We rent out spot-welding and handling cells to makers of car parts, who run them hard for months and then send them back.
We need a floor-standing six-axis robot arm to go into these cells.

1. Volume: 200 a year.
2. Payload 210 kg, with its centre up to 200 mm in front of the tool face and 200 mm off the face's axis.
3. Reach 2,658 mm, from the base's turning axis to the wrist centre.
4. It must reach straight behind itself, turning either way. The wrist bends at least 110 degrees and turns the tool at least 300 degrees, either way.
5. Speed: base, shoulder and elbow at least 75 degrees/s, wrist roll and bend 105, tool turn 170.
6. It returns to a taught point, from the same side, within 0.1 mm.
7. Tool face to ISO 9409-1-125-6-M10.
8. Our floor plates have four pairs of M20 threads, 84 mm apart in a pair; the pairs stand 509 mm apart lengthways and 400 mm across. Two 20 mm pins stand at opposite corners, 509 by 480 mm apart.
9. It is moved by forklift, with tines 140 by 60 mm. Mass at most 1,600 kg; foot within 1,200 by 1,000 mm.
10. IP67, among weld spatter and coolant.
11. Our cabinet holds six servo drives on 400 V three-phase, 8 kVA. At least 16 tool signals (24 V, 1 A) must reach the upper arm.
12. Joint positions survive six months in store without mains.
13. Hirers will hit the ends of travel. At teaching speed nothing may need replacing; a full-speed run into the end of the base's turn may cost only parts that are changed on site.
14. A fitter changes any motor on site and finds the joint's zero again without a measuring room.
15. The maker should be an established machinery builder with machining, fabrication, moulding, painting and assembly, and regular suppliers of forgings, castings, pressings, gears, springs, drives and electrics.

**Design reasoning**

**1. What full stretch asks.** The payload weighs 210 × 9.81 = 2,060 N. With the tool face 245 mm beyond the wrist centre, its centre lies √(445² + 200²) = 488 mm away. So wrist roll and bend must each hold 2,060 × 0.488 = 1.0 kN m, and the tool turn 0.41 kN m. At the shoulder, payload and arm together ask about 11.5 kN m (my estimate of the arm's weight is in this). The base sees about 14 kN m of tilt, or 14/0.4/4 = 9 kN on each floor bolt of one side.

**2. Links that add up to the reach.** The shoulder stands 315 mm ahead of the turning axis. The lower arm is 1,075 mm and leans 76 degrees forward. The forearm is 1,280 mm, offset 230 mm from the elbow. That gives 315 + 1,075 × sin 76° + √(1,280² + 230²) = 2,658.6 mm.

**3. Springs carry the shoulder.** Without help, the shoulder motor would need 11,500/200 = 58 N m steadily, against its 48. A gas cylinder would help, but it can lose its charge in store. I choose two nested steel coil springs in a closed tube, pulling a 210 mm crank. Bars of 27 and 20 mm give 55 + 30 = 85 N/mm. The pull rises from 19 kN with the arm upright to 35.5 kN at the forward limit, where it takes 35.5 × 0.209 = 7.4 kN m. The worst remainder over the whole travel is about 5.6 kN m. The coils swing between 400 and 780 MPa, so their fatigue life must be worked out with the spring maker before release.

**4. Wrist motors at the elbow.** Motors for bend and tool turn at the wrist would save two shafts. But 24 kg at 1.28 m adds up to 0.3 kN m at the shoulder, past its 5.7 rating, and puts the motors in the spatter. So all three sit at the elbow and drive concentric shafts of 42, 28 and 15 mm. The thinnest neck, 11.6 mm, carries 1,950/81 = 24 N m at start and stop: 79 MPa, in 42CrMo4.

**5. Six drives.** Cycloidal reducers carry the joints in their own main bearings.

| Axis | To hold, kN m | Motor, N m × ratio | Rated / start-stop, kN m | Degrees/s |
|---|---|---|---|---|
| 1 base | none | 35 × 179 | 4.9 / 9.8 | 100 |
| 2 shoulder | 5.6 | 48 × 200 | 5.7 / 12.25 | 90 |
| 3 elbow | 5.3 | 35 × 210 | 6.0 / 9.3 | 85 |
| 4 roll | 1.0 | 14 × 132 | 1.4 / 3.5 | 135 |
| 5 bend | 1.0 | 14 × 148 | 1.4 / 3.5 | 120 |
| 6 tool | 0.41 | 14 × 91 | 0.78 / 1.95 | 190 |

Speeds follow from 3,000 rpm. The main bearings' moment ratings must be written into the reducers' orders.

**6. Nested bevel pairs in one wrist.** The first pair for tool turn (module 3, 17 teeth) nests inside the pair for bend (module 3, 26 teeth). Three spur gears then carry tool turn forward, from the bend axis to a second pair on the tool's axis. Rolling or bending the wrist also turns the shafts of the axes beyond, so the cabinet must correct for it. Shims set each bevel mesh.

**7. Iron for the links.** At 200 a year, ductile iron cast in printed sand cores needs no pattern and little draft, and gives closed, hollow sections. The forearm tube is 136 mm outside and 118 inside. At its rear end it sees about 3.4 kN m, over 107,000 mm³: 32 MPa. Welded links would need stress relief and more set-ups.

**8. Stopping just past straight behind.** A fixed stop would end the turn 7 degrees short: peg radius 22 plus half a 34 mm post, at 303 mm radius. So the turret's peg pushes a dog 48 mm along a slot, and stops at 181.7 degrees either way. Steel tubes on the dog (35 by 29 mm) fold at an estimated 85 kN over 52 mm, or 4.4 kJ. With 1.1 kJ from the brake, that covers the loaded arm's 4.9 kJ. Shoulder and elbow end on polyurethane buffers backed by iron.

**9. Thirteen cables through a turning base.** A motor on the turning axis would block the centre. A hollow reducer, with its motor beside it, leaves a 75 mm way. Inside the base 1.15 m of cable lies in a free loop. Nine cables go on through the hollow lower arm, with a sleeved loop at each joint and rubber grips on both sides.

**10. Water, storage and zeros.** Covers land on metal and squeeze their gaskets by a fifth; O-rings and lip seals close the joints. A lithium battery backs up the encoders, and a capacitor bridges its change. Six months at 1 mA needs 4.4 Ah. Each joint has zero marks: reamed holes for a gauge, or on the base a pointer over a hole.

**11. Forklift and tool face.** Four welded brackets have windows of 160 by 83 mm for the tines. The tool face has the standard's rim, threads, pin holes and 80 mm centring bore. To clear that bore, the flange's own screws must stand outside an 80 + 17.5 = 97.5 mm circle. They sit on one of 104 mm, in uneven steps, as even ones would cut 0.9 mm into the tool threads.

**Making**
- Eight large castings: ductile iron, with raised faces for machining.
- Gears: 16MnCr5, turned, hobbed or milled, hardened. The teeth stay unground, so the meshes have play.
- Shafts: drawn tube or bar, with necks for the hob to run out.
- Plates and brackets: cut from steel plate, bent or welded.
- Sleeves, pins and caps: turned from steel, aluminium or acetal.
- Small blocks: milled.
- Bought: motors, reducers, bearings, seals, connectors.

**Assembly**
1. Base, brackets, stop dog, base reducer.
2. Turret with cable tube and peg; base motor.
3. Shoulder reducer and motor; lower arm.
4. Spring unit, loaded in a press and pinned with the arm upright.
5. Elbow housing, shafts, forearm and motors on the bench, then craned on.
6. Wrist body, head, bend reducer, gear train.
7. Harness, covers, grease, zeros.

For service, each motor comes out with its gear. The arm must be blocked first, as its brake leaves with the motor. Two 24 mm pins of 42CrMo4 come with each robot, though the model has only their holes: one joins the lugs of turret and lower arm, with that arm upright, and one goes through the arm's upper lug into the elbow housing, with the forearm 15 degrees below square to the arm. They are sized for twice the 5.6 and 5.3 kN m, as the weights are estimates: 11.2/0.219 = 51 kN and 10.6/0.189 = 56 kN, which bend them with an estimated 280 MPa at most. Before a wrist motor comes out, the tool must come off, or it would swing down.

**Check**
1. 200 a year: 4 robots and 32 large castings a week suit the processes chosen, but the foundry must still confirm that it can print so many cores.
2. Payload: to be tested. Every drive's rating covers it, but the shoulder's only by 5.7 against 5.6 kN m, on estimated weights, so that sum must be redone with the parts' real weights before release, and the main bearings' moment ratings are still open.
3. Reach: met, 2,658 mm.
4. Travel: met, 180 degrees either way at the base, 125 bend, 360 tool. Roll and tool turn have no hard stops, only the controller's limits; just past its limit, the bending head meets plastic pads on the neck, which aren't sized as stops and must be, for the loaded head at teaching speed with its motor still pushing.
5. Speeds: met by the motors' 3,000 rpm; the lowest are 85, 120 and 190. To be tested with the full payload far out, where lifting at 75 degrees/s takes 5.6 × 1.31 = 7.3 kW at the shoulder, and 5.3 × 1.31 = 6.9 kW at the elbow. With a tenth lost in each reducer, their 7.5 and 5.5 kW motors must give 8.1 and 7.7 kW, overloads that the motors' maker must allow.
6. Return within 0.1 mm: to be tested. From the other side, the base gears' 0.3 mm play gives 0.3/132.5/44 × 2,658 = 0.14 mm.
7. Tool face: met, with the 80 mm centring bore.
8. Floor plate: met, with pairs of M20 holes 84 mm apart, standing 509 by 400 mm, and 20 mm pin holes 509 by 480 mm apart.
9. Mass 1,400 kg and foot 1,060 by 810 mm: met. Fork lift: tines fit; proof lift to be tested.
10. IP67: to be tested, as must the rubber of seals, cables and sleeves in the hirers' coolant and under spatter.
11. Signals: met, 16 with their returns on 32 cores, 19 of which reach the socket. 8 kVA: to be tested on the heaviest cycle, since the motors' ratings add up to 27.5 kW. With a tenth lost in the reducer, another in motor and drive, and a power factor of 0.9, the shoulder's lift alone takes 7.3/0.9³ = 10 kVA, and the elbow's 6.9/0.9³ = 9.5 kVA: can the cabinet give that for the two or three seconds of a full swing? If not, lifts with the full payload far out must be slower, and miss the 75 degrees/s of shoulder and elbow.
12. Storage: to be tested with the chosen cells.
13. Stops: missed at the wrist's bend, whose pads still need a face, thickness and backing for at least (3.5 + 1.0)/0.16 = 28 kN, as the payload's weight adds to the most that its reducer may push with. The others are to be tested, with access to the crush tubes. After a full-speed hit at shoulder or elbow, buffers and reducer need inspection.
14. Motor change: met only once there are zero gauges and a tried way to bring a joint to its lock when its motor is dead, and if spares are stocked with their gears fitted. The elbow motor comes out only after the harness bracket that hangs over its end. The joints have their zero marks, but the gauges for them aren't in the model yet; they must be drawn, and tried for how closely they find each zero again. The spring unit can't be opened on site: its end plate holds back 19 kN or more, so its eight screws have a pin in their sockets, which keeps out common keys.

The model below doesn't yet have the sized pads or the zero gauges. Both hold up its release, and the pads its stop tests too.

design.py (build123d, millimetres) builds the pieces and their assembly, and ends with product, the parts list, where each made piece names the folder of its shop programs. Its other words: bodies: what moves as one, the first standing still; joins: how the copies of a body hold; joints: a tree, each at 0 in the pose drawn; stops: copies that meet at the end of a range; loops: pins that close a linkage; couples: gears, screws, belts and cables; followers: pushed along until they touch; springs: their two ends; cables: drawn only; order: each copy with the way it comes from, and how far; show: about six seconds of the product at work; stands: false if it is held, hung or bolted down; mounted: what a wall, door or bench holds; pushed: stays until it is moved on; yearly: how many are made in a year; spec: the ratings, loads, sizes and flows of such a product; drives: what moves each axis; tools: tool points with their payload. Part 1 of 5:

FILE: design.py
"""Six-axis industrial robot, 210 kg payload, 2658 mm reach."""

import functools
import math
from typing import NamedTuple

from build123d import *


# ---------------------------------------------------------------- axes and links
SHOULDER_X, SHOULDER_Z = 315, 650
LOWER_ARM = 1075
ELBOW_OFFSET = 230
FOREARM = 1280
WRIST = 245
LEAN, RAISE = 27, 29.5  # lower arm back from upright, forearm above level
CRANK = 210  # axis 2 to the balancer's rod pin
TRUNNION_X, TRUNNION_Z, BALANCER_Y = -340, 645, -165

# ---------------------------------------------------------------- shop standards
PITCH = {3: 0.5, 4: 0.7, 5: 0.8, 6: 1, 8: 1.25, 10: 1.5, 12: 1.75, 16: 2, 24: 3}
FINE_PITCH = {"DIN906": 1, "gland": 1.5}
CLEARANCE = {3: 3.4, 4: 4.5, 5: 5.5, 6: 6.6, 8: 9, 10: 11, 12: 13.5, 16: 17.5, 20: 22}
TAP_DRILL = {3: 2.5, 4: 3.3, 5: 4.2, 6: 5, 8: 6.8, 10: 8.5, 12: 10.2, 16: 14, 24: 21}
COUNTERBORE = {5: 10, 6: 11, 8: 14.5, 10: 17.5, 12: 20, 16: 25}
CAP_HEAD = {3: (5.5, 2.5), 4: (7, 3), 5: (8.5, 4), 6: (10, 5), 8: (13, 6), 10: (16, 8), 12: (18, 10), 16: (24, 14)}  # ISO 4762: head, key
SUNK_HEAD = 2.24  # ISO 10642 head over thread
LEAD_IN = 0.5
EDGE_BREAK = 0.5  # on cut edges that a hand meets, where a piece is too large to tumble
PRESS, BUSH_PRESS, SLIP, PILOT, FINE_PILOT = 0.03, 0.1, 0.04, 0.12, 0.05  # on the shaft's diameter
RING_GRIP = 0.01  # k5 under an inner ring, N7 round an outer ring
PUSH, DOWEL_GRIP = 0.02, 0.02  # H7 round a floating ring or a dowel; a dowel's press
DOWEL_FLOAT = 1  # either way along its slot
SHIM = 0.5  # DIN 988, packed from 0.1 to 0.9: one sets a bevel's mesh, and a second fills what is left under its circlip
DRAFT = 1.5
PRESSURE_ANGLE, BEVEL_PLAY, SPLINE_PLAY = 20, 0.05, 0.02  # off each tooth. The flanks are run in as hardened, since the shop grinds no teeth
SPUR_PLAY = 0.06  # modules off each tooth. On axis 1 the mesh has 0.3: the pilots take 0.1, growth in hardening 0.12 and run-out 0.03 at most
SEAL_CONE = {20: (17.7, 3), 35: (32, 4), 60: (56.1, 5.5), 80: (75.5, 5.5)}  # DIN 3760: the small end and length of the cone that opens a seal's lip
CIRCLIP = {  # DIN 471: groove, thickness, lug's height and width, ring's width, gap, plier hole
    12: (11.5, 1, 3.3, 3.4, 1.8, 3.3, 1.7), 14: (13.4, 1, 3.5, 3.4, 2.1, 3.3, 1.7), 15: (14.3, 1, 3.6, 3.4, 2.2, 3.3, 1.7), 45: (42.5, 1.75, 6.7, 5, 4.7, 5.6, 2.5)}
BORE_CLIP = {32: (33.7, 1.2, 5.4, 3.2, 7, 2.5), 80: (83.5, 2.5, 8.5, 7, 10, 3)}  # DIN 472: groove, thickness, lug's height, ring's width, gap, plier hole
GASKET, REBATE, PLATE = 2, 1.6, 4.76  # each cover lands on metal, and squeezes its gasket by a fifth
LOCK_GROOVE = 10.4, 3  # width and depth of a pin's groove for its set screw
CUT = Mode.SUBTRACT
ON_FLOOR = (Align.CENTER, Align.CENTER, Align.MIN)


# ---------------------------------------------------------------- planes, outlines and standard features
def on_x(x=0, y=0, z=0, way=1):
    """A plane that faces along X; its own y is Z."""
    return Plane((x, y, z), x_dir=(0, way, 0), z_dir=(way, 0, 0))


def on_y(x=0, y=0, z=0, way=1):
    """A plane that faces along Y; its own x is X."""
    return Plane((x, y, z), x_dir=(1, 0, 0), z_dir=(0, way, 0))


def on_z(x=0, y=0, z=0, way=1):
    return Plane((x, y, z), x_dir=(1, 0, 0), z_dir=(0, 0, way))


def side(y):
    """The side view's plane at y: its own x and y are X and Z, and it faces the near side."""
    return on_y(y=y, way=-1)


def polar(radius, angle):
    return radius * math.cos(math.radians(angle)), radius * math.sin(math.radians(angle))


def ring(diameter, count, start=0):
    return [polar(diameter / 2, start + 360 * k / count) for k in range(count)]


def grid(xs, ys):
    return [(x, y) for x in xs for y in ys]


def belt(*wheels, inset=0):
    """An outline drawn anticlockwise round circles (x, y, radius); a negative radius is a hollow, 0 a corner."""
    wheels = [(Vector(x, y), r - inset) for x, y, r in wheels]
    runs = []
    for (a, ra), (b, rb) in zip(wheels, wheels[1:] + wheels[:1]):
        out = (b - a).normalized().rotate(Axis.Z, -math.degrees(math.acos((ra - rb) / (b - a).length)))
        runs.append((a + out * ra, b + out * rb))
    with BuildSketch() as outline:
        with BuildLine():
            for (start, end), (following, _) in zip(runs, runs[1:] + runs[:1]):
                Line(start, end)
                if (following - end).length > 1e-6:
                    TangentArc(end, following, tangent=end - start)
        make_face()
    return outline.sketch


def panel(x0, x1, y0, y1, r):
    """The corner circles of a rounded rectangle."""
    return (x0 + r, y0 + r, r), (x1 - r, y0 + r, r), (x1 - r, y1 - r, r), (x0 + r, y1 - r, r)


def wedge(start, end, inset):
    """The corners of a wedge, whose sides lie so far inside two angles."""
    x, y = polar(inset / math.sin(math.radians(end - start) / 2), (start + end) / 2)
    return [(x + dx, y + dy, 0) for dx, dy in ((0, 0), polar(400, start), polar(400, end))]


def grown(wheels, by):
    return [(x, y, r + by) for x, y, r in wheels]


def slab(plane, wheels, height, draft=0, mode=Mode.ADD, inset=0):
    """An outline extruded from a plane, with draft in degrees."""
    if draft:
        top = belt(*wheels, inset=inset + abs(height) * math.tan(math.radians(draft)))
        loft([plane * belt(*wheels, inset=inset), plane.offset(height) * top], ruled=True, mode=mode)
    else:
        extrude(plane * belt(*wheels, inset=inset), amount=height, dir=plane.z_dir, mode=mode)


def revolved(section, plane=Plane.XY, mode=Mode.ADD):
    """A section of (radius, height) points, revolved about the plane's normal."""
    with BuildSketch(Plane(plane.origin, x_dir=plane.x_dir, z_dir=-plane.y_dir)) as sketch:
        Polygon(*section, align=None)
    revolve(sketch.sketch, Axis(plane.origin, plane.z_dir), mode=mode)


def barrel(plane, diameter, start, end, mode=Mode.ADD, end_diameter=None):
    revolved([(0, start), (diameter / 2, start), ((end_diameter or diameter) / 2, end), (0, end)], plane, mode)


class Seat(NamedTuple):
    """A machined bore with its lead-in; the plane lies at its mouth and faces out."""
    plane: Plane
    diameter: float
    depth: float
    through: bool = False

    def cut(self, stock=0):
        r = self.diameter / 2
        if stock:
            barrel(self.plane, self.diameter - 2 * stock, (-1 if self.through else stock) - self.depth, stock + 1, CUT)
        else:
            revolved([(0, -self.depth), (r, -self.depth), (r, -LEAD_IN), (r + LEAD_IN, 0), (0, 0)], self.plane, CUT)


class Gasket(NamedTuple):
    """A flat rubber frame round an opening; it lies in a rebate, inside the ring of screws."""
    opening: tuple
    width: float

    @property
    def rebate(self):
        return grown(self.opening, self.width + 0.2)


class ORing(NamedTuple):
    """An O-ring in a face at z that looks along way. It is squeezed by a fifth, and fills three quarters of its groove."""
    bore: float
    cord: float
    z: float
    way: int

    def groove(self):
        inner, outer, floor = self.bore / 2 - 0.15 * self.cord, self.bore / 2 + 1.15 * self.cord, self.z - self.way * 0.8 * self.cord
        revolved([(inner, self.z), (outer, self.z), (outer, floor), (inner, floor)], mode=CUT)


class Screws(NamedTuple):
    """A pattern of screws. The plane lies under their heads and faces out; grip reaches to the tapped piece."""
    name: str
    size: int
    length: float
    plane: Plane
    points: list
    grip: float
    sunk: float = 0  # depth of the counterbores
    kind: str = "ISO4762"
    through: float = 0  # thickness of the tapped piece, where its holes go through
    passage: float = 0  # depth of a grease way that goes on behind the thread

    @property
    def pitch(self):
        return FINE_PITCH.get(self.kind) or PITCH[self.size]

    @property
    def core(self):
        return self.size - self.pitch if self.kind in FINE_PITCH else TAP_DRILL[self.size]

    @property
    def thread(self):
        return self.through or math.ceil(self.length - self.grip + 1.5 * self.pitch)

    @property
    def drilled(self):
        return self.through or self.passage or math.ceil(self.thread + 2.5 * self.pitch)

    @property
    def names(self):
        return copies(self.name, len(self.points))

    def places(self, height=0):
        return [self.plane.location * Pos(x, y, height) for x, y in self.points]

    def seen_from(self, place):
        """The same pattern in the coordinates of a piece that stands at place."""
        return self._replace(plane=Plane(Location(place).inverse() * self.plane.location))

    def clearance_holes(self):
        with Locations(*self.places(-self.grip)):
            Cylinder(CLEARANCE[self.size] / 2, self.grip, align=ON_FLOOR, mode=CUT)
        if self.sunk:
            with Locations(*self.places()):
                Cylinder(COUNTERBORE[self.size] / 2, self.sunk, align=ON_FLOOR, mode=CUT)
        if self.kind == "ISO10642":
            head = SUNK_HEAD * self.size / 2
            with Locations(*self.places(-head + self.size / 2)):
                Cone(self.size / 2, head, head - self.size / 2, align=ON_FLOOR, mode=CUT)

    def pockets(self, width, open_by):
        """Cast pockets for the heads, where no cutter reaches; they may run out away from the pattern's centre."""
        for place, (x, y) in zip(self.places(), self.points):
            with BuildSketch(Plane(place * Rot(0, 0, math.degrees(math.atan2(y, x))))) as pocket:
                with Locations((open_by / 2, 0)):
                    SlotOverall(width + open_by, width)
            extrude(pocket.sketch, amount=self.sunk, mode=CUT)

    def tapped_holes(self):
        with Locations(*self.places(-self.grip - self.thread)):
            Cylinder(self.size / 2, self.thread, align=ON_FLOOR, mode=CUT)
        if not self.through:
            with Locations(*self.places(-self.grip - self.drilled)):
                Cylinder(self.core / 2, self.drilled, align=ON_FLOOR, mode=CUT)

    def threads(self):
        ends = zip(self.places(-self.grip), self.places(-self.grip - self.thread))
        return [{"male": False, "d": self.size, "pitch": self.pitch, "from": a.position, "to": b.position} for a, b in ends]


def plugs(name, plane, points, wall):
    """Grease ports through a wall, closed by DIN 906 M10x1 plugs."""
    return Screws(name, 10, 8, plane, points, 0, kind="DIN906", through=wall)


class Reamed(NamedTuple):
    """A plain, close hole; the plane lies at its mouth and faces out."""
    plane: Plane
    diameter: float
    depth: float

    def seen_from(self, place):
        return self._replace(plane=Plane(Location(place).inverse() * self.plane.location))

    def cut(self):
        barrel(self.plane, self.diameter, -self.depth, 0, CUT)


class DowelSlot(NamedTuple):
    """A short slot that points at a joint's axis: its flanks clock the dowel, and the pilot alone centres. The plane lies at its mouth and faces out"""
    plane: Plane
    width: float
    depth: float

    @property
    def outline(self):
        return [(way * DOWEL_FLOAT, 0, self.width / 2) for way in (-1, 1)]

    def seen_from(self, place):
        return self._replace(plane=Plane(Location(place).inverse() * self.plane.location))

    def cut(self):
        slab(self.plane, self.outline, -self.depth, mode=CUT)


class Dowel(NamedTuple):
    """An ISO 2338 pin that clocks a joint. The plane lies in the joint, on its axis, and faces out of the piece that carries the pin; it is pressed into its host."""
    name: str
    size: tuple
    plane: Plane
    point: tuple
    host: str = ""

    @property
    def place(self):
        return self.plane.location * Pos(*self.point)

    @property
    def pressed(self):
        return Reamed(Plane(self.place), self.size[0] - DOWEL_GRIP, self.size[1] / 2)

    @property
    def pushed(self):
        return self.pressed._replace(diameter=self.size[0] + PUSH)

    @property
    def slipped(self):
        return Reamed(Plane(self.place * Rot(180, 0, 0)), self.size[0] + PUSH, self.size[1] / 2 + 2)

    @property
    def slot(self):
        return DowelSlot(Plane(self.place * Rot(0, 0, math.degrees(math.atan2(*self.point[::-1]))) * Rot(180, 0, 0)), self.size[0] + SLIP, self.slipped.depth)


LARGE_DOWEL, MEDIUM_DOWEL, SMALL_DOWEL = (12, 40), (10, 30), (8, 20)
ZERO_HOLE = 6, 10


def radial(axis, radius, angle, height):
    """A plane on the rim of something round, which faces out."""
    return Plane(axis.location * Rot(0, 0, angle) * on_x(radius, z=height).location)


def zero_hole(axis, radius, angle, height):
    """Each joint has two, one in either link, which take the pins of a gauge at the joint's zero"""
    return Reamed(radial(axis, radius + 1, angle, height), *ZERO_HOLE)


def copies(name, count):
    return [f"{name}-{k + 1}" for k in range(count)]


def steps(start, *stages):
    """Points of a stepped line from start: (diameter, end) for a cylinder, (diameter, diameter, end) for a cone."""
    points = []
    for *diameters, end in stages:
        points += [(diameters[0] / 2, start), (diameters[-1] / 2, end)]
        start = end
    return [p for p, before in zip(points, [None] + points) if p != before]


class Turned(NamedTuple):
    """A turned shape: its outside and its bore from the low end up, and grooves (diameter, from, to) in either."""
    outside: list
    bore: list = ()
    grooves: list = ()
    bore_grooves: list = ()

    @property
    def section(self):
        """The closed section, with a lead-in on each square outer edge."""
        loop = [Vector(p) for p in dict.fromkeys([*self.outside, *reversed(self.bore or [(0, self.outside[0][1]), (0, self.outside[-1][1])])])]
        points = []
        for before, corner, after in zip(loop[-1:] + loop, loop, loop[1:] + loop[:1]):
            come, go = corner - before, after - corner
            square = come.normalized().cross(go.normalized()).Z > 0.999
            if square and corner.X > 0 and min(come.length, go.length) > 2.5 * LEAD_IN:
                points += [corner - come.normalized() * LEAD_IN, corner + go.normalized() * LEAD_IN]
            else:
                points.append(corner)
        return [(p.X, p.Y) for p in points]

    def turn(self):
        revolved(self.section)
        for diameter, start, end in self.grooves:
            revolved([(diameter / 2, start), (diameter, start), (diameter, end), (diameter / 2, end)], mode=CUT)
        for groove in self.bore_grooves:
            barrel(Plane.XY, *groove, CUT)


def clip_groove(shaft, start):
    groove, thickness, *_ = CIRCLIP[shaft]
    return groove, start, start + thickness + 0.1


def seal_groove(bore, cord, middle):
    """For an O-ring on a spigot, which a bore of the ring's outside squeezes by a fifth."""
    return bore + 0.4 * cord, middle - 0.675 * cord, middle + 0.675 * cord


def seal_land(seal, end):
    """The last two stages of a shaft that enters its seal lip first: the land, and the cone."""
    nose, length = SEAL_CONE[seal.bore]
    return (seal.bore - SLIP, end - length), (seal.bore - SLIP, nose, end)


def lock_groove(pin, middle):
    width, depth = LOCK_GROOVE
    return pin - 2 * depth, middle - width / 2, middle + width / 2


def keyway(bore, start, end, width, depth):
    """A keyway to DIN 6885 right through a hub, on its +X side."""
    with Locations((0, 0, start)):
        Box(bore / 2 + depth, width, end - start, align=(Align.MIN, Align.CENTER, Align.MIN), mode=CUT)


def tooth_gap(module, teeth, backlash=BEVEL_PLAY):
    """The gap between two involute teeth, on the +X axis."""
    pitch = module * teeth / 2
    base, root, top = pitch * math.cos(math.radians(PRESSURE_ANGLE)), pitch - 1.25 * module, pitch + 1.3 * module

    def involute(r):
        return math.sqrt((r / base) ** 2 - 1) - math.acos(base / r)

    def flank(r, hand):
        half = (math.pi * module / 2 + backlash) / 2 / pitch + involute(max(r, base)) - involute(pitch)
        return polar(r, hand * math.degrees(half))

    with BuildSketch() as gap:
        with BuildLine():
            for hand in (1, -1):
                ThreePointArc(flank(max(base, root), hand), flank(pitch - 0.1 * module, hand), flank(top, hand))
                if base > root:
                    Line(flank(root, hand), flank(base, hand))
            Line(flank(root, 1), flank(root, -1))
            Line(flank(top, 1), flank(top, -1))
        make_face()
    return gap.sketch


class Spur(NamedTuple):
    """Involute spur teeth from start to end along Z, with a gap on +X."""
    module: float
    teeth: int
    start: float
    end: float
    play: float = 0

    @property
    def backlash(self):
        return self.play or SPUR_PLAY * self.module

    @property
    def tip(self):
        return self.module * (self.teeth + 2)

    def centres(self, mate):
        return self.module * (self.teeth + mate.teeth) / 2

    def hob(self):
        gap = tooth_gap(self.module, self.teeth, self.backlash)
        with BuildSketch(on_z(z=self.start)) as gaps:
            with PolarLocations(0, self.teeth):
                add(gap)
        extrude(gaps.sketch, amount=self.end - self.start, mode=CUT)


class Spline(NamedTuple):
    """An involute spline, centred on its flanks. It has the 20 degree teeth of the shop's hobs, and a neck for their run-out"""
    size: float
    module: float
    run_out: float

    @property
    def teeth(self):
        return round(self.size / self.module) - 2

    @property
    def bore(self):
        return round(self.size - 3.5 * self.module, 1)

    @property
    def neck(self):
        return round(self.size - 4.5 * self.module - 0.1, 1)

    def on_shaft(self, start, end):
        return Spur(self.module, self.teeth, start, end, SPLINE_PLAY)

    def way(self):
        """The opening in the hub."""
        gap = tooth_gap(self.module, self.teeth, 0)
        with BuildSketch() as way:
            Circle(self.size / 2 + 0.1)
            with PolarLocations(0, self.teeth):
                add(gap, mode=CUT)
            Circle(self.bore / 2 - 0.1)
        return way.sketch

    def broach(self, start, end):
        extrude(on_z(z=start) * self.way(), amount=end - start, dir=(0, 0, 1), mode=CUT)


SMALL_SPLINE, BEVEL_SPLINE, MIDDLE_SPLINE, LARGE_SPLINE = Spline(14.4, 0.6, 8), Spline(24, 0.8, 9), Spline(27.2, 0.8, 9), Spline(41.6, 0.8, 9)


class Mitre(NamedTuple):
    """Straight bevel teeth of a 1:1 pair, with the cones' apex at the origin and a gap on +X."""
    module: float
    teeth: int
    face: float

    @property
    def cone(self):
        return self.module * self.teeth / math.sqrt(2)

    def point(self, toe, modules):
        """A point of the heel or toe, so many modules above the pitch cone."""
        k = (1 - toe * self.face / self.cone) / math.sqrt(2)
        return (self.cone + modules * self.module) * k, (self.cone - modules * self.module) * k

    @property
    def blank(self):
        return [self.point(1, 1), self.point(0, 1), self.point(0, -2.5)]

    @property
    def dish(self):
        return [self.point(1, 1), self.point(1, -1.6)]

    def gaps(self):
        """The gap's section on the back cone, just past the toe and the heel."""
        scales = 0.95 - self.face / self.cone, 1.02
        return [Plane((0, 0, k * self.cone * math.sqrt(2)), x_dir=(1, 0, -1), z_dir=(1, 0, 1)) * tooth_gap(k * self.module, self.teeth * math.sqrt(2)) for k in scales]

    def cut(self):
        gap = loft(self.gaps(), ruled=True, mode=Mode.PRIVATE)
        with PolarLocations(0, self.teeth):
            add(gap, mode=CUT)


def meshed(driver, turned, toward, driven):
    """The turn that brings a gear's tooth into the gap of its mate, which is turned so far and sees it in the direction toward."""
    return toward + 180 + (180 + (toward - turned) * driver.teeth) / driven.teeth


# ---------------------------------------------------------------- where the links stand
SHOULDER = Pos(SHOULDER_X, 0, SHOULDER_Z)
ARM = SHOULDER * Rot(0, -LEAN, 0)  # z runs along the lower arm
ELBOW = Pos((ARM * Pos(0, 0, LOWER_ARM)).position) * Rot(0, -RAISE, 0)  # x runs along the forearm
TUBE = ELBOW * on_x(z=ELBOW_OFFSET).location  # z is axis 4
HAND = ELBOW * Pos(FOREARM, 0, ELBOW_OFFSET)  # the wrist centre
TRUNNION = Vector(TRUNNION_X, BALANCER_Y, TRUNNION_Z)
ROD_PIN = (ARM * Pos(-CRANK, BALANCER_Y, 0)).position
ROD_OUT = (ROD_PIN - TRUNNION).length
BALANCER = Plane(TRUNNION, x_dir=(0, 1, 0), z_dir=ROD_PIN - TRUNNION).location  # z runs along the rod, x along the trunnions
ROD = BALANCER * Pos(0, 0, ROD_OUT)
ALONG_Y = on_y().location


# ---------------------------------------------------------------- standard parts
@functools.cache
def make_screw(kind, size, length):
    head, key = CAP_HEAD[size]
    capped = kind in ("ISO4762", "pinned")
    tip = [(0, -length), (0.42 * size, -length), (size / 2, 0.08 * size - length)]
    with BuildPart() as screw:
        if capped:
            revolved([*tip, (size / 2, 0), (head / 2, 0), (head / 2, 0.9 * size), (head / 2 - 0.1 * size, size), (0, size)])
        elif kind == "ISO10642":
            revolved([*tip, (size / 2, (1 - SUNK_HEAD) * size / 2), (SUNK_HEAD * size / 2, 0), (0, 0)])
        else:
            revolved([*tip, (size / 2, 0), (0, 0)])
        with BuildSketch(on_z(z=size if capped else 0)):
            RegularPolygon((key if capped else 0.6 * size if kind == "ISO10642" else size / 2) / 2, 6, major_radius=False)
            if kind == "pinned":
                Circle(0.15 * size, mode=CUT)
        extrude(amount=-0.45 * size, mode=CUT)
    return screw.part


def fitted(link, screws):
    return [link * place * make_screw(screws.kind, screws.size, screws.length) for place in screws.places()]


class Bearing(NamedTuple):
    bore: float
    outside: float
    width: float

    @property
    def land(self):
        """The inner ring's outside diameter."""
        return self.bore + 0.32 * (self.outside - self.bore)

    @property
    def seat(self):
        return self.bore + RING_GRIP

    @property
    def hub(self):
        return self.outside - RING_GRIP

    @property
    def floating(self):
        return self.outside + PUSH


B6005, B6201, B6202, B6805, B6808 = Bearing(25, 47, 12), Bearing(12, 32, 10), Bearing(15, 35, 11), Bearing(25, 37, 7), Bearing(40, 52, 7)
B6812, B6816, B6909, B22208 = Bearing(60, 78, 10), Bearing(80, 100, 10), Bearing(45, 68, 12), Bearing(40, 80, 28)
GE30, GE30_OUTER = Bearing(30, 47, 22), (18, 40.7)  # ISO 12240-1; the outer ring's width, and the sphere
TUBE_SEAL, WHEEL_SEAL, HEAD_SEAL = Bearing(90, 110, 12), Bearing(60, 80, 8), Bearing(80, 100, 7)
J5_HUB_SEAL, J6_HUB_SEAL, WIPER = Bearing(35, 47, 7), Bearing(20, 30, 7), Bearing(36, 44, 5)
SEAL_GRIP = 0.2  # a seal's rubber jacket, over its bore
WAVE_WASHER = 31, 36.6, 0.4, 1.7, 3  # bore, outside, sheet, working height, nested turns
WAVE_PRESS = 0.2  # its crests are drawn so far into the ring that they press on
RING_TERMINAL = 10, 1.7, 23, 5.5, 8  # palm's width and thickness, length, tube, crimp
LOCK_WASHER = 9.9, 1.6  # DIN 7980 M6: outside, side of its section


@functools.cache
def make_sleeve(bore, outside, width):
    with BuildPart() as sleeve:
        Turned(steps(0, (outside, width)), steps(0, (bore, width))).turn()
    return sleeve.part


def make_inner_ring(bearing):
    return make_sleeve(bearing.bore, bearing.land, bearing.width)


def make_outer_ring(bearing):
    return make_sleeve(bearing.land + 0.6, bearing.outside, bearing.width)


@functools.cache
def make_ball_ring():
    with BuildPart() as inner:
        Sphere(GE30_OUTER[1] / 2)
        Cylinder(GE30.outside / 2, GE30.width, mode=Mode.INTERSECT)
        Cylinder(GE30.bore / 2, GE30.width, mode=CUT)
    return inner.part


@functools.cache
def make_socket_ring():
    width, sphere = GE30_OUTER
    with BuildPart() as outer:
        Turned(steps(-width / 2, (GE30.outside, width / 2))).turn()
        Sphere((sphere + SLIP) / 2, mode=CUT)
    return outer.part


def make_shaft_seal(seal):
    """Its back is at z = 0; the lip points along +Z, which must be toward the grease."""
    r, outer, w = seal.bore / 2, (seal.outside + SEAL_GRIP) / 2, seal.width
    with BuildPart() as lip:
        revolved([(r + 1, 0), (outer, 0), (outer, w), (outer - 1.5, w), (outer - 1.5, 2), (r + 2.5, 2), (r + 2.5, w - 1), (r, w - 1), (r, w - 3)])
    return lip.part


def make_o_ring(bore, cord):
    with BuildPart() as o_ring:
        Torus((bore + cord) / 2, cord / 2)
    return o_ring.part


def laid(link, seal):
    return link * Pos(0, 0, seal.z - seal.way * 0.4 * seal.cord) * make_o_ring(seal.bore, seal.cord)


@functools.cache
def make_circlip(shaft):
    groove, thickness, lug, wide, width, gap, hole = CIRCLIP[shaft]
    inner, across = groove / 2, (gap + wide) / 2
    with BuildPart() as clip:
        with BuildSketch() as flat:
            with Locations((0, 0.2 * width)):
                Circle(inner + 0.8 * width)
            with Locations(*grid((-across, across), [-0.6 * inner])):
                Rectangle(wide, inner + lug, align=(Align.CENTER, Align.MAX))
            Circle(inner + lug, mode=Mode.INTERSECT)
            Circle(inner, mode=CUT)
            Rectangle(gap, inner + 2 * lug, align=(Align.CENTER, Align.MAX), mode=CUT)
            fillet(flat.vertices(), 0.15 * width)
            with Locations(*grid((-across, across), [-math.sqrt((inner + lug - hole) ** 2 - across**2)])):
                Circle(hole / 2, mode=CUT)
        extrude(amount=thickness)
    return clip.part


def make_bore_circlip(bore):
    groove, thickness, lug, width, gap, hole = BORE_CLIP[bore]
    outer, across = groove / 2, gap / 2 + hole
    reach = outer - lug + hole
    with BuildPart() as clip:
        with BuildSketch() as flat:
            Circle(outer + width)
            with Locations((0, -0.2 * width)):
                Circle(outer - 0.8 * width, mode=CUT)
            with Locations(Rot(0, 0, math.degrees(math.asin(across / reach))) * Pos(-gap / 4, -outer)):
                Rectangle(2 * hole + gap / 2, 2 * lug)
            mirror(about=Plane.YZ)
            Circle(outer, mode=Mode.INTERSECT)
            Rectangle(gap, groove, align=(Align.CENTER, Align.MAX), mode=CUT)
            fillet(flat.vertices(), 0.2 * width)
            with Locations(*grid((-across, across), [-math.sqrt(reach**2 - across**2)])):
                Circle(hole / 2, mode=CUT)
        extrude(amount=thickness)
    return clip.part


def make_wave_washer():
    bore, outside, sheet, height, turns = WAVE_WASHER
    thickness = turns * sheet
    wave = (height + WAVE_PRESS - thickness) / 2
    edges = [Edge.make_spline([(*polar(d / 2, a), wave + wave * math.cos(math.radians(3 * a))) for a in range(0, 360, 10)], periodic=True) for d in (bore, outside)]
    with BuildPart() as washer:
        extrude(Face.make_surface_from_curves(*edges), amount=thickness, dir=(0, 0, 1))
    return washer.part


def make_ring_terminal():
    width, thickness, length, tube, crimp = RING_TERMINAL
    end = length - width / 2
    with BuildPart() as lug:
        with BuildSketch():
            Circle(width / 2)
            Rectangle(width / 2 + 0.1, width, align=(Align.MIN, Align.CENTER))
            Circle(3.2, mode=CUT)
        extrude(amount=thickness)
        with BuildSketch(on_x(width / 2, z=thickness / 2)):
            RectangleRounded(width, thickness, 0.2 * thickness)
        with BuildSketch(on_x(end - crimp, z=tube / 2)):
            RectangleRounded(tube, tube, tube / 2 - 0.02)
        loft()
        barrel(on_x(z=tube / 2), tube, end - crimp, end)
        barrel(on_x(z=tube / 2), tube - thickness, end - crimp, end, CUT)
    return lug.part


def make_lock_washer():
    outside, section = LOCK_WASHER
    with BuildPart() as washer:
        Cylinder(outside / 2, section, align=ON_FLOOR)
        Cylinder(outside / 2 - section, section, align=ON_FLOOR, mode=CUT)
        with Locations(Location((outside / 2, 0, section / 2), (30, 0, 0))):
            Box(outside / 2, 0.3, 4 * section, mode=CUT)
    return washer.part


@functools.cache
def make_dowel(diameter, length):
    nose = 0.1 * diameter
    with BuildPart() as dowel:
        revolved([(0, 0), *steps(0, (diameter - 2 * nose, diameter, nose), (diameter, length - nose), (diameter, diameter - 2 * nose, length)), (0, length)])
    return dowel.part


def pinned(link, dowel):
    return link * dowel.place * Pos(0, 0, -dowel.size[1] / 2) * make_dowel(*dowel.size)


@functools.cache
def make_shim(bore, outside):
    with BuildPart() as shim:
        Cylinder(outside / 2, SHIM, align=ON_FLOOR)
        Cylinder(bore / 2, SHIM, align=ON_FLOOR, mode=CUT)
    return shim.part


NIPPLE = 6, 5.5, 7, 6.5  # DIN 71412 A: thread, its length, hexagon, head


@functools.cache
def make_grease_nipple():
    thread, length, flats, head = NIPPLE
    with BuildPart() as nipple:
        with BuildSketch():
            RegularPolygon(flats / 2, 6, major_radius=False)
        extrude(amount=3)
        revolved([(0, -length), *steps(-length, (thread - 1, thread, 0.5 - length), (thread, 3), (thread, 5, 4.4), (5, 5.8), (5, head, 6.8), (head, 8), (head, 3, 10.5)), (0, 10.5)])
        barrel(Plane.XY, 2.5, -length, 3, CUT)
    return nipple.part


# ---------------------------------------------------------------- servo motors: flange at z = 0, shaft along +Z, plugs on +X
class Motor(NamedTuple):
    frame: float
    flange: float
    body: float  # length up to the encoder's cap
    cap: tuple  # diameter, length
    pilot: float
    shaft: tuple  # diameter, length
    key: tuple  # width, keyway depth
    circle: float
    screw: tuple
    seal: ORing
    rotor: float
    longer: float = 0  # by which its stack outgrows the frame's usual one

    def screws(self, name, place):
        return Screws(name, *self.screw, Plane(place * on_z(z=-self.flange, way=-1).location), ring(self.circle, 4, 45), self.flange)

    def socket(self, which):
        """The mouth of the power plug (0) or the encoder plug (1); both face the rear."""
        return Pos(self.frame / 2 + 14, (-0.13, 0.13)[which] * self.frame, -self.body - 15)

    @property
    def centre_hole(self):
        return Screws("", 8, 15, on_z(z=self.shaft[1]), [(0, 0)], 0)

    @property
    def rooms(self):
        """Stator, brake and encoder, each from and to."""
        usual = self.body - self.longer
        return (0.28 * usual - self.body, -0.14 * usual), (0.05 * usual - self.body, 0.22 * usual - self.body), (8 - self.body - self.cap[1], -self.body - 4)


LARGE_MOTOR = Motor(180, 20, 235, (120, 50), 114.3, (35, 70), (10, 3.3), 200, (12, 35), ORing(118, 3, 0, 1), 100)  # 5.5 kW
LONG_MOTOR = LARGE_MOTOR._replace(body=285, longer=50)  # 7.5 kW for axis 2, on the same flange and shaft
SMALL_MOTOR = Motor(130, 14, 185, (112, 36), 110, (22, 50), (6, 2.8), 145, (8, 25), ORing(113, 2, 0, 1), 65)  # 3 kW
MOTOR_PILOT, SHAFT_COLLAR = 5, 8


@functools.cache
def make_motor_housing(motor):
    half = motor.frame / 2
    with BuildPart() as housing:
        slab(on_z(z=-motor.flange), panel(-half, half, -half, half, 10), motor.flange)
        with BuildSketch(on_z(z=-motor.body)):
            RegularPolygon(half - 2, 8, major_radius=False, rotation=22.5)
        extrude(amount=motor.body - motor.flange)
        diameter, length = motor.cap
        revolved([(0, -motor.body - length), (diameter / 2 - 6, -motor.body - length), (diameter / 2, 6 - motor.body - length), (diameter / 2, -motor.body), (0, -motor.body)])
        Turned(steps(0, (motor.pilot - PILOT, MOTOR_PILOT))).turn()
        for which, size in enumerate((28, 20)):
            mouth = Plane(motor.socket(which))
            barrel(mouth, size, 0, 55)
            with Locations(mouth.location * Pos(-8, 0, 42)):
                Box(32, size + 2, 30)
        for (start, end), share in zip(motor.rooms, (0.86, 0.7, 0.4)):
            barrel(Plane.XY, share * motor.frame, start, end, CUT)
        barrel(Plane.XY, motor.shaft[0] + 6, motor.rooms[2][1], MOTOR_PILOT, CUT)
        motor.screws("", Pos()).clearance_holes()
        motor.seal.groove()
    return housing.part


def make_motor_stator(motor):
    start, end = motor.rooms[0]
    return make_sleeve(motor.rotor + 1, 0.86 * motor.frame, end - start)


def make_motor_brake(motor):
    start, end = motor.rooms[1]
    return make_sleeve(motor.shaft[0] + 6, 0.7 * motor.frame, end - start)


def make_motor_encoder(motor):
    start, end = motor.rooms[2]
    return make_sleeve(11, 0.4 * motor.frame, end - start)


@functools.cache
def make_motor_rotor(motor):
    (start, end), _, (rear, cap) = motor.rooms
    (shaft, length), (width, depth) = motor.shaft, motor.key
    with BuildPart() as rotor:
        Turned(steps(rear + 4, (10, cap + 2), (shaft + 5, start + 6), (motor.rotor, end - 6), (shaft + 5, SHAFT_COLLAR), (shaft, length))).turn()
        with BuildSketch(Plane((0, 0, (length + SHAFT_COLLAR) / 2), x_dir=(0, 0, 1), z_dir=(1, 0, 0))):
            SlotOverall(length - SHAFT_COLLAR - 6, width)
        extrude(amount=shaft / 2 + depth - 0.3)
        motor.centre_hole.tapped_holes()
    return rotor.part


# ---------------------------------------------------------------- base
BASE_Z, FOOT_Z, DRUM_Z, BASE_TOP = 6, 28, 188, 213
BASE_WALL = 16
SIDE_ARM = panel(-172, 150, -265, 265, 22), 165  # outline, top
LONG_ARM = panel(-365, 335, -142, 142, 22), 168
RIDGE, RIDGE_PAD = (panel(-365, 275, -132, 132, 14), DRUM_Z), (panel(226, 266, -22, 22, 3), 209)
FRONT_RIB = [(-148, BASE_Z, 0), (148, BASE_Z, 0), (148, 135, 0), (130, 160, 0), (-130, 160, 0), (-148, 135, 0)], (303, 333)  # outline, from and to
REAR_X = -440
REAR_BOX = panel(REAR_X, -345, -290, 290, 10), 205
BATTERY_BOX = panel(-435, -350, -130, 190, 10), 232
DRUM, TOP_RING = 496, 470
BRACKET_X = 232, -277
FEET = panel(130, 332, -290, 290, 14), panel(-365, -182, -290, 290, 14)
SOLE, SOLE_SPOTS = panel(-85, 85, -62, 62, 12), grid(BRACKET_X, (-225, 225))
FLOOR_HOLES = [(x + dx, y) for x in BRACKET_X for dx, y in grid((-42, 42), (-200, 200))]  # M20 floor bolts
BOLT_SEAT = 40, 2  # spot faces
FLOOR_PINS = [Reamed(on_z(x, y, way=-1), 20, 15) for x, y in zip(BRACKET_X, (240, -240))]  # they locate the robot on its floor plate
REAR_WINDOW = panel(-235, 235, 42, 172, 15)
BATTERY_WELL = panel(-414, -371, -42, 174, 10)
PANEL_GASKET, LID_GASKET = Gasket(REAR_WINDOW, 7), Gasket(BATTERY_WELL, 5)
EARTH_POST = (-405, -105), 250
EARTH_BOSS = Plane((-405, 200, 60), x_dir=(0, -1, 0), z_dir=(-1, 0, 0))  # inside, for the supply's earth lead alone
J1_SEAT = Seat(on_z(z=BASE_TOP), 340, 43, True)
HARNESS_RING = on_x(-290, z=87)  # a cast eye that grips the cables ahead of their free loop
CABLE_WAY, CABLE_LIP, INSERT = 78, 75, 16

# The stop peg carries this dog along its slot, until one of its two crush tubes meets the slot's end, just past 180 degrees either way
# A tube folds at 85 kN over 52 mm. With the brake's 1.1 kJ it takes the 4.9 kJ of the loaded arm at full reach and speed, and is then renewed.
DOG_AT, DOG_TRAVEL = Pos(-292, 0, 170), 48
DOG_SLOT_DEPTH, DOG_WALL_HEIGHT, DOG_PLAY = 28, 44, 0.3
DOG_WIDTH, DOG_WAIST, DOG_LENGTH = 64, 46, 64
DOG_STAGES = [(panel(-width / 2, width / 2, -length / 2, length / 2, r), height) for width, length, r, height in (  # foot, body and post
    (DOG_WIDTH, DOG_LENGTH, 4, DOG_SLOT_DEPTH - DOG_PLAY), (DOG_WAIST, DOG_LENGTH, 4, DOG_WALL_HEIGHT), (36, 34, 2, 71))]
CRUSH_D, CRUSH_BORE, CRUSH_GRIP, CRUSH_LENGTH, CRUSH_Z = 35, 29, 0.07, 76, 24  # the length stands free of the dog
CRUSH_SEATS = [Seat(on_y(0, way * DOG_LENGTH / 2, CRUSH_Z, way), CRUSH_D, 6) for way in (-1, 1)]
CRUSH_TUBE = Turned(*[steps(-CRUSH_SEATS[0].depth, (diameter, CRUSH_LENGTH)) for diameter in (CRUSH_D + CRUSH_GRIP, CRUSH_BORE)])
DOG_SLOT_END, DOG_END_WALL, DOG_RIM = DOG_LENGTH / 2 + CRUSH_LENGTH + DOG_TRAVEL, 21, 53
DOG_SLOT = panel(-(DOG_WIDTH + DOG_PLAY) / 2, (DOG_WIDTH + DOG_PLAY) / 2, -DOG_SLOT_END, DOG_SLOT_END, 8.5)
DOG_TROUGH, DOG_PAD = panel(-DOG_RIM - 5, DOG_RIM, -DOG_SLOT_END - DOG_END_WALL, DOG_SLOT_END + DOG_END_WALL, 8), panel(-DOG_RIM, DOG_RIM, -92, 92, 4)
DOG_COVER_OUTLINE, DOG_COVER = panel(DOG_WAIST / 2 + DOG_PLAY, DOG_RIM, -90, 90, 4), 15.88
DOG_COVER_AT = DOG_AT * Pos(0, 0, DOG_SLOT_DEPTH)
DOG_COVER_HOLES = Screws("Dog cover screw", 10, 30, on_z(z=DOG_COVER - 7), grid([42], range(-75, 76, 30)), DOG_COVER - 7, 7)
DOG_SCREWS = DOG_COVER_HOLES._replace(plane=Plane(DOG_COVER_AT).offset(DOG_COVER_HOLES.grip), points=[(way * x, y) for way in (1, -1) for x, y in DOG_COVER_HOLES.points])
POINTER_SPOT = 325, 26  # at the zero of axis 1, the turret's pointer stands over this hole
J1_ZERO = Reamed(on_z(*POINTER_SPOT, LONG_ARM[1]), *ZERO_HOLE)

BRACKET_PLATE = 25.4
BRACKET_OUT, BRACKET_HEEL = 530, 237
BRACKET_OUTLINE = [(BRACKET_HEEL, 0), (BRACKET_OUT, 0), (BRACKET_OUT, 128), (455, 197), (415, 197), (BRACKET_HEEL, 62)]
FORK_WINDOW = panel(355, 515, 17, 100, 6)
LIFTING_HOLES = ((435, 147), 62), ((293, 47), 54)
BRACKET_FOOT = [(-20, 170), (20, 170), (20, 224), (62, 238), (62, 290), (18, BRACKET_OUT), (-18, BRACKET_OUT), (-62, 290), (-62, 238), (-20, 224)]
BRACKET_HOLES = [(-42, 262), (42, 262), (0, 195)]
BRACKETS = [Pos(x, 0, FOOT_Z) * Rot(0, 0, turn) for x in BRACKET_X for turn in (0, 180)]
BRACKET_SCREWS = Screws("Bracket screw", 16, 45, on_z(z=FOOT_Z + BRACKET_PLATE), [tuple((at * Pos(p)).position)[:2] for at in BRACKETS for p in BRACKET_HOLES], BRACKET_PLATE, through=FOOT_Z)

PANEL_PLATE = 6.35  # with screws 60 apart, it keeps its gasket squeezed all round
PANEL_X = REAR_X - PANEL_PLATE
PANEL_OUTLINE = panel(-265, 265, 16, 198, 10)
PANEL_SCREWS = Screws("Connector plate screw", 6, 16, on_x(PANEL_X, way=-1), grid(range(-210, 211, 60), (28, 186)) + grid((-250, 250), (47, 107, 167)), PANEL_PLATE)
CONNECTOR_SPOTS = grid((-60, 0, 60), [107])  # power, user lines, encoders
CONNECTOR, CONNECTOR_CUTOUT, CONNECTOR_HOLES = (43, 140, 29, 18), (35, 112), grid((-16, 16), (-65, 65))  # heavy-duty connector, size 24B
CONNECTOR_SCREWS = Screws("Connector screw", 4, 10, on_x(PANEL_X - 4, way=-1), [(x + dx, z + dz) for x, z in CONNECTOR_SPOTS for dx, dz in CONNECTOR_HOLES], 4, through=PANEL_PLATE)
BOARD_SIZE, BOARD_HOLES, BOARD_SPOT = (110, 52, 1.6), grid((-50, 50), (-21, 21)), (165, 90)
BOARD_PLUGS = -35, 0  # battery, encoders
STANDOFF, STANDOFF_FLATS = 10, 5.5
BOARD_AT = on_x(REAR_X + STANDOFF, *BOARD_SPOT).location
BOARD_SCREWS = Screws("Board screw", 3, 6, Plane(BOARD_AT).offset(BOARD_SIZE[2]), BOARD_HOLES, BOARD_SIZE[2])
STANDOFF_SCREWS = Screws("Standoff screw", 3, 10, on_x(PANEL_X, *BOARD_SPOT, -1), BOARD_HOLES, PANEL_PLATE)
LID_Z = BATTERY_BOX[1]
LID_OUTLINE = panel(-433, -352, -58, 188, 8)
LID_SCREWS = Screws("Battery lid screw", 5, 12, on_z(z=LID_Z + PLATE), grid((-426, -359), (-48, 66, 180)), PLATE, kind="ISO10642")
BATTERY, BATTERY_AT = (34, 120, 36), Pos(-392.5, 66, LID_Z)
BATTERY_SCREWS = Screws("Battery screw", 4, 10, on_z(-392.5, 66, LID_Z + PLATE), [(0, -55), (0, 55)], PLATE, kind="ISO10642")
EARTH_SCREW = Screws("Earth screw", 8, 16, on_z(z=EARTH_POST[1] + 1.6), [EARTH_POST[0]], 1.6)
EARTH_STACK = RING_TERMINAL[1] + LOCK_WASHER[1]
EARTH_LEAD_SCREW = Screws("Earth lead screw", 6, 12, EARTH_BOSS.offset(EARTH_STACK), [(0, 0)], EARTH_STACK)

# Axis 1: a hollow cycloidal reducer, its case on the base and its carrier under the turret.
J1_FACE, J1_NOTCH = 298, 248
J1_FLOOR = 195
J1_CASE = Turned(steps(J1_FLOOR, (J1_SEAT.diameter - PILOT, BASE_TOP), (440, 288)), steps(J1_FLOOR, (TUBE_SEAL.outside, J1_FLOOR + TUBE_SEAL.width), (96, 212), (321, 228), (300, 250), (351, 288)))
J1_CARRIER = Turned(steps(213, (320, 227.7), (299, 250.3), (350 - PILOT, J1_FACE)), steps(213, (139, J1_FACE)))
J1_WHEEL, J1_PINION = Spur(2.5, 106, 311, 334), Spur(2.5, 26, 44, 70)
J1_INPUT = Turned(steps(213, (138, J1_WHEEL.start), (110 - SLIP, 319)), steps(213, (96, 319)))
J1_CASE_SEAL, J1_CARRIER_SEAL = ORing(345, 3, BASE_TOP, -1), ORing(288, 3, J1_FACE, 1)
J1_MOTOR_ANGLE = 120
J1_CASE_SCREWS = Screws("Axis 1 case screw", 16, 60, on_z(z=J1_NOTCH), ring(408, 16, 11.25), J1_NOTCH - BASE_TOP)
J1_CARRIER_SCREWS = Screws("Axis 1 carrier screw", 16, 70, on_z(z=343), [polar(160, a) for a in (47, 62, 77, 93, 147, *range(200, 340, 20))], 343 - J1_FACE, 80)
CENTRE_GEAR = Turned(steps(J1_WHEEL.start, (J1_WHEEL.tip, J1_WHEEL.end)), steps(J1_WHEEL.start, (110, J1_WHEEL.end)))
CENTRE_GEAR_SCREWS = Screws("Centre gear screw", 6, 25, on_z(z=J1_WHEEL.end - 7), ring(126, 8, J1_MOTOR_ANGLE), 16, 7)
J1_CASE_DOWEL = Dowel("Axis 1 case dowel", LARGE_DOWEL, on_z(z=BASE_TOP, way=-1), (204, 0), "Axis 1 reducer case")
J1_CARRIER_DOWEL = Dowel("Axis 1 carrier dowel", LARGE_DOWEL, on_z(z=J1_FACE), polar(160, 10))  # pushed in by hand, since no anvil gets behind this carrier; the turret shuts it in


def base_room():
    with BuildPart() as room:
        for outline, top in (SIDE_ARM, LONG_ARM):
            slab(on_z(z=BASE_Z + BASE_WALL), outline, top - BASE_Z - 2 * BASE_WALL, inset=BASE_WALL + 2)
        barrel(Plane.XY, DRUM - 90, BASE_Z + BASE_WALL, BASE_TOP - J1_SEAT.depth)
        slab(on_x(REAR_X - 10), REAR_WINDOW, 40)
        slab(on_x(REAR_X + 18), panel(-272, 272, BASE_Z + BASE_WALL, 188, 15), 60)
        slab(on_z(z=180), BATTERY_WELL, 60)
        slab(on_x(-370), panel(-110, 110, 36, 148, 15), 40)
    return room.part

def base_casting(stock=0):
    """Moulded in a pack of printed sand cores, which needs no draft."""
    room = base_room()
    with BuildPart() as casting:
        for outline, top in (SIDE_ARM, LONG_ARM, RIDGE, REAR_BOX):
            slab(on_z(z=BASE_Z), outline, top - BASE_Z - 4, inset=2)
            slab(on_z(z=top - 4), outline, 4, 40, inset=2)
        slab(on_z(z=DRUM_Z - 5), RIDGE_PAD[0], RIDGE_PAD[1] - DRUM_Z + 5)
        slab(on_x(FRONT_RIB[1][0]), FRONT_RIB[0], FRONT_RIB[1][1] - FRONT_RIB[1][0])
        slab(on_z(z=REAR_BOX[1] - 5), BATTERY_BOX[0], BATTERY_BOX[1] - REAR_BOX[1] + 4, DRAFT)
        slab(on_z(z=BATTERY_BOX[1] - 1), LID_OUTLINE, 1 + stock, DRAFT)
        revolved([(0, BASE_Z), (DRUM / 2 + 4, BASE_Z), (DRUM / 2, DRUM_Z), (TOP_RING / 2 + 1, DRUM_Z), (TOP_RING / 2, BASE_TOP + stock), (0, BASE_TOP + stock)])
        barrel(on_z(*EARTH_POST[0]), 26, 220, EARTH_POST[1] + stock, end_diameter=20)
        for foot in FEET:
            slab(on_z(z=BASE_Z), foot, FOOT_Z - BASE_Z, DRAFT)
        for x, y in SOLE_SPOTS:
            slab(on_z(x, y, BASE_Z), SOLE, -BASE_Z - stock, 5)
        slab(on_x(REAR_X + 8), PANEL_OUTLINE, -8 - stock, inset=-3)
        # the stop dog's trough, with a wall at each end
        slab(Plane(DOG_AT).offset(-BASE_WALL), DOG_TROUGH, BASE_WALL + DOG_SLOT_DEPTH - 1)
        slab(Plane(DOG_AT), DOG_PAD, DOG_SLOT_DEPTH + stock)
        for way in (-1, 1):
            slab(Plane(DOG_AT), panel(-DOG_RIM + 8, DOG_RIM - 8, *sorted((way * (DOG_SLOT_END - 12), way * (DOG_SLOT_END + DOG_END_WALL))), 4), DOG_WALL_HEIGHT)
        slab(Plane(DOG_AT).offset(stock), DOG_SLOT, DOG_WALL_HEIGHT, mode=CUT, inset=stock)
        add(room, mode=CUT)
        slab(HARNESS_RING, panel(-55, 55, -72, 72, 5), INSERT + 4)
        revolved([(0, 0), *steps(0, (CABLE_WAY, INSERT), (CABLE_LIP, CABLE_LIP + 4, INSERT + 4)), (0, INSERT + 4)], HARNESS_RING, CUT)
        barrel(EARTH_BOSS, 24, -50, stock)
        J1_SEAT.cut(stock)
    return casting.part


def make_base():
    with BuildPart() as base:
        add(base_casting())
        with Locations(*FLOOR_HOLES):
            Cylinder(CLEARANCE[20] / 2, FOOT_Z, align=ON_FLOOR, mode=CUT)
        for x, y in FLOOR_HOLES:
            barrel(on_z(x, y, FOOT_Z), BOLT_SEAT[0], -BOLT_SEAT[1], 0, CUT)
        for hole in (*FLOOR_PINS, J1_CASE_DOWEL.slot, J1_ZERO):
            hole.cut()
        slab(on_x(REAR_X), PANEL_GASKET.rebate, REBATE, mode=CUT)
        slab(on_z(z=LID_Z), LID_GASKET.rebate, -REBATE, mode=CUT)
        for screws in (J1_CASE_SCREWS, BRACKET_SCREWS, PANEL_SCREWS, LID_SCREWS, DOG_SCREWS, EARTH_SCREW, EARTH_LEAD_SCREW):
            screws.tapped_holes()
    return base.part


def make_stop_dog():
    with BuildPart() as dog:
        for outline, height in DOG_STAGES:
            slab(Plane.XY, outline, height)
        for seat in CRUSH_SEATS:
            seat.cut()
    return dog.part


def make_crush_tube():
    return make_turned(CRUSH_TUBE)


def make_dog_cover():
    with BuildPart() as cover:
        slab(Plane.XY, DOG_COVER_OUTLINE, DOG_COVER)
        DOG_COVER_HOLES.clearance_holes()
    return cover.part


def make_bracket_upright():
    with BuildPart() as upright:
        with BuildSketch():
            Polygon(*BRACKET_OUTLINE, align=None)
            add(belt(*FORK_WINDOW), mode=CUT)
            for centre, diameter in LIFTING_HOLES:
                with Locations(centre):
                    Circle(diameter / 2, mode=CUT)
        extrude(amount=BRACKET_PLATE)
    return upright.part


def make_bracket_foot():
    with BuildPart() as foot:
        with BuildSketch():
            Polygon(*BRACKET_FOOT, align=None)
        extrude(amount=BRACKET_PLATE)
        chamfer(foot.edges().filter_by(Plane.XY), EDGE_BREAK)
        with Locations(*BRACKET_HOLES):
            Cylinder(CLEARANCE[16] / 2, BRACKET_PLATE, align=ON_FLOOR, mode=CUT)
    return foot.part


def make_gasket(frame):
    with BuildPart() as gasket:
        slab(Plane.XY, frame.opening, GASKET, inset=-frame.width)
        slab(Plane.XY, frame.opening, GASKET, mode=CUT)
    return gasket.part


PANEL_AT = on_x(REAR_X, way=-1).location


def make_connector_plate():
    with BuildPart() as plate:
        with BuildSketch():
            add(belt(*PANEL_OUTLINE))
            with Locations(*CONNECTOR_SPOTS):
                RectangleRounded(*CONNECTOR_CUTOUT, 3, mode=CUT)
        extrude(amount=PANEL_PLATE)
        chamfer(plate.faces().sort_by(Axis.Z)[-1].outer_wire().edges(), EDGE_BREAK)
        PANEL_SCREWS.seen_from(PANEL_AT).clearance_holes()
        STANDOFF_SCREWS.seen_from(PANEL_AT).clearance_holes()
        CONNECTOR_SCREWS.seen_from(PANEL_AT).tapped_holes()
    return plate.part


def make_connector():
    width, length, height, behind = CONNECTOR
    with BuildPart() as connector:
        slab(Plane.XY, panel(-width / 2, width / 2, -length / 2, length / 2, 4), 4)
        slab(Plane.XY, panel(-width / 2 + 1, width / 2 - 1, -60, 60, 6), height)
        slab(Plane.XY, panel(-16, 16, -52, 52, 3), -behind)
        slab(on_z(z=height), panel(-17, 17, -55, 55, 3), -14, mode=CUT)
        with Locations(*CONNECTOR_HOLES):
            Cylinder(CLEARANCE[4] / 2, 4, align=ON_FLOOR, mode=CUT)
    return connector.part


def make_backup_board():
    length, width, thickness = BOARD_SIZE
    with BuildPart() as board:
        with BuildSketch():
            Rectangle(length, width)
            with Locations(*BOARD_HOLES):
                Circle(1.6, mode=CUT)
        extrude(amount=thickness)
    return board.part


def make_standoff():
    with BuildPart() as standoff:
        Cylinder(0.59 * STANDOFF_FLATS, STANDOFF, align=ON_FLOOR)
        chamfer(standoff.edges().filter_by(GeomType.CIRCLE), 0.08 * STANDOFF_FLATS)
        with BuildSketch():
            RegularPolygon(STANDOFF_FLATS / 2, 6, major_radius=False, rotation=30)
        extrude(amount=STANDOFF, mode=Mode.INTERSECT)
        Cylinder(BOARD_SCREWS.size / 2, STANDOFF, align=ON_FLOOR, mode=CUT)
    return standoff.part


def make_battery_lid():
    with BuildPart() as lid:
        slab(Plane.XY, LID_OUTLINE, PLATE)
        for screws in (LID_SCREWS, BATTERY_SCREWS):
            screws.seen_from(Pos(0, 0, LID_Z)).clearance_holes()
    return lid.part


def make_battery():
    width, length, height = BATTERY
    with BuildPart() as battery:
        slab(Plane.XY, panel(-width / 2, width / 2, -length / 2, length / 2, 4), -height)
        BATTERY_SCREWS.seen_from(BATTERY_AT).tapped_holes()
    return battery.part


def make_j1_case():
    with BuildPart() as case:
        J1_CASE.turn()
        with Locations((0, 0, J1_NOTCH)):
            with PolarLocations(211, 16, 11.25):
                Box(42, 42, 50, align=ON_FLOOR, mode=CUT)
        J1_CASE_SCREWS.clearance_holes()
        J1_CASE_DOWEL.pressed.cut()
        J1_CASE_SEAL.groove()
    return case.part


def make_turned(shape, clearance=(), tapped=(), teeth=None, keyed_to=None, spline=None, seals=(), reamed=()):
    """A turned piece with its holes, teeth, keyway or inner spline, and O-ring grooves."""
    start, end = shape.outside[0][1], shape.outside[-1][1]
    with BuildPart() as piece:
        shape.turn()
        if teeth:
            teeth.hob()
        if keyed_to:
            keyway(keyed_to.shaft[0], start, end, *keyed_to.key)
        if spline:
            spline.broach(start, end)
        for hole in reamed:
            hole.cut()
        for seal in seals:
            seal.groove()
        for screws in clearance:
            screws.clearance_holes()
        for screws in tapped:
            screws.tapped_holes()
    return piece.part


def make_centre_gear():
    return make_turned(CENTRE_GEAR, [CENTRE_GEAR_SCREWS.seen_from(Rot(0, 0, J1_MOTOR_ANGLE))], teeth=J1_WHEEL)


def pinion_shape(motor, teeth, nose=0):
    """A pinion that is shrunk onto a motor's keyed shaft, up to its collar; z counts from the motor's flange.

    One whose teeth lie beyond the shaft's end has a bearing in its nose."""
    outside, bore = [(motor.shaft[0] + 16, teeth.start), (teeth.tip, teeth.end)], motor.shaft[0] - PRESS
    if nose > teeth.end:
        outside.append((B6201.outside + 8, nose))
    return Turned(steps(SHAFT_COLLAR, *outside), steps(SHAFT_COLLAR, *([(bore, nose - B6201.width), (B6201.hub, nose)] if nose else [(bore, teeth.end)])))


def make_pinion(motor, teeth, nose=0):
    return make_turned(pinion_shape(motor, teeth, nose), teeth=teeth, keyed_to=motor)


# ---------------------------------------------------------------- turret
DISC, DISC_Z, RIB_Z, FLOOR_Z, DECK_Z = 590, 292, 307, 337, 360
TURRET_HUB, RIBS, RIB_TIP = 372, 12, 281
RIB_OUTLINE, RIB_FILLET = ((TURRET_HUB / 2 - 10, 0, 8), (RIB_TIP, 0, 4)), 6
DISC_FLAT, UPRIGHT_FLAT = 4, 1.5  # on the far rim and on top, to stand on for machining
NEAR_CHEEK, FAR_CHEEK = (-355, -320), (-10, 26)
TURRET_FLOOR = (-274, -345, 10), (355, -325, 30), (365, 70, 20), (120, 225, 30), (-170, 225, 30), (-254, 130, 30)
CHEEK_EYE = TRUNNION_X, TRUNNION_Z, 72
CHEEK = CHEEK_EYE, (-280, 341, 4), (356, 341, 4), (356, 352, 4)
CHEEK_PANEL = (TRUNNION_X, TRUNNION_Z, 53), (-265, 385, 8), (262, 383, 5)
CHEEK_PADS = (-262, -171), (117, 208)
CHEEK_HOLES = Screws("", 10, 15, side(NEAR_CHEEK[0] - 5), grid([sum(pad) / 2 + dx for pad in CHEEK_PADS for dx in (-26, 26)], [358]), 0)
# A closed box under the balancer ties the near cheek to the far one, and keeps the deck from twisting; its core comes out through the far cheek
CHEEK_TIE, CHEEK_TIE_ROOM = ((-270, 351, 8), (-196, 351, 8), (-196, 420, 8), (-316, 458, 8)), ((-256, 366, 6), (-208, 366, 6), (-208, 411, 6), (-288, 436, 6))
ARCH = panel(-70, 95, DECK_Z - 30, 500, 30)  # the harness passes here
UPRIGHT, UPRIGHT_Y = 390, 70
UPRIGHT_WHEEL = SHOULDER_X, SHOULDER_Z, UPRIGHT / 2 - 2
PEDESTAL = (168, 358, 18), (362, 358, 18), (440, 490, 18), (168, 560, 18)
# The pedestal is a closed box, which carries the torque of axis 1 up to the shoulder; its core comes out, and it drains, through an arch in its far wall
PEDESTAL_WIDTH, PEDESTAL_WALL, PEDESTAL_ARCH = 2 * UPRIGHT_Y - 4, 20, panel(250, 310, FLOOR_Z, 410, 20)
TURRET_LUG = [(400, 440), (440, 440), (503, 471), (521, 500), (474, 527), (400, 527)], (455, 482), (-66, -36)
REAR_LUG = [(110, 800), (140, 700), (185, 780), (135, 830)]  # in the same plane, for the rear stop of axis 2
LOCK_HOLE = 24  # for the pins that lock axes 2 and 3 while a motor is out
J2_LOCK = Reamed(on_y(TURRET_LUG[1][0], TURRET_LUG[2][0], TURRET_LUG[1][1], -1), LOCK_HOLE, TURRET_LUG[2][1] - TURRET_LUG[2][0])  # in line with the lower arm's lug when that arm is upright
UPRIGHT_TAB = panel(-6, 6, -11, 11, 2), -51, -55, 8  # outline, angle, y, height
J2_WALL = -4, 25
TOWER, TOWER_BORE, TOWER_Z = panel(-93, 93, -93, 93, 30), 108, J1_WHEEL.start + J1_PINION.end - 1
J1_MOTOR_SPOT = polar(J1_WHEEL.centres(J1_PINION), J1_MOTOR_ANGLE)
J1_MOTOR = Plane((*J1_MOTOR_SPOT, TOWER_Z), x_dir=(0, 1, 0), z_dir=(0, 0, -1)).location
J2_MOTOR = SHOULDER * Plane((0, J2_WALL[1], 0), x_dir=(-1, 0, 0), z_dir=(0, -1, 0)).location
J1_MOTOR_SCREWS = LARGE_MOTOR.screws("Axis 1 motor screw", J1_MOTOR)
J2_MOTOR_SCREWS = LONG_MOTOR.screws("Axis 2 motor screw", J2_MOTOR)
GEAR_ROOM_Z = 339
TURRET_PILOT = Seat(on_z(z=DISC_Z, way=-1), 350, J1_FACE - DISC_Z)
# The cable tube turns with the turret, and runs in a seal in the reducer's floor
TUBE_FOOT, TUBE_TOP, TUBE_BOSS = 188, 368, 132
TUBE_RECESS = Seat(on_z(z=GEAR_ROOM_Z, way=-1), 130, 8)
TUBE_SEAT = Seat(TUBE_RECESS.plane.offset(-TUBE_RECESS.depth), TUBE_SEAL.bore, TUBE_TOP - GEAR_ROOM_Z - TUBE_RECESS.depth, True)
CABLE_TUBE_SEAL = 86, 2, 358  # bore, cord, height
CABLE_TUBE = Turned(
    steps(TUBE_FOOT, (86, TUBE_SEAL.bore - SLIP, TUBE_FOOT + 5), (TUBE_SEAL.bore - SLIP, GEAR_ROOM_Z), (TUBE_RECESS.diameter - 1, GEAR_ROOM_Z + TUBE_RECESS.depth), (TUBE_SEAL.bore - SLIP, TUBE_TOP)),
    steps(TUBE_FOOT, (83, CABLE_LIP, TUBE_FOOT + 12), (CABLE_LIP, TUBE_TOP - INSERT - 2), (CABLE_WAY, TUBE_TOP - 2), (CABLE_WAY, 82, TUBE_TOP)), [seal_groove(*CABLE_TUBE_SEAL)])
CABLE_TUBE_SCREWS = Screws("Cable tube screw", 6, 20, TUBE_RECESS.plane, ring(110, 4, 45), TUBE_RECESS.depth, kind="ISO10642")
J1_MOTOR_SEAT = Seat(on_z(*J1_MOTOR_SPOT, TOWER_Z), LARGE_MOTOR.pilot, 7)
J2_SEAT = Seat(Plane(SHOULDER * side(-UPRIGHT_Y).location), 278, 32, True)
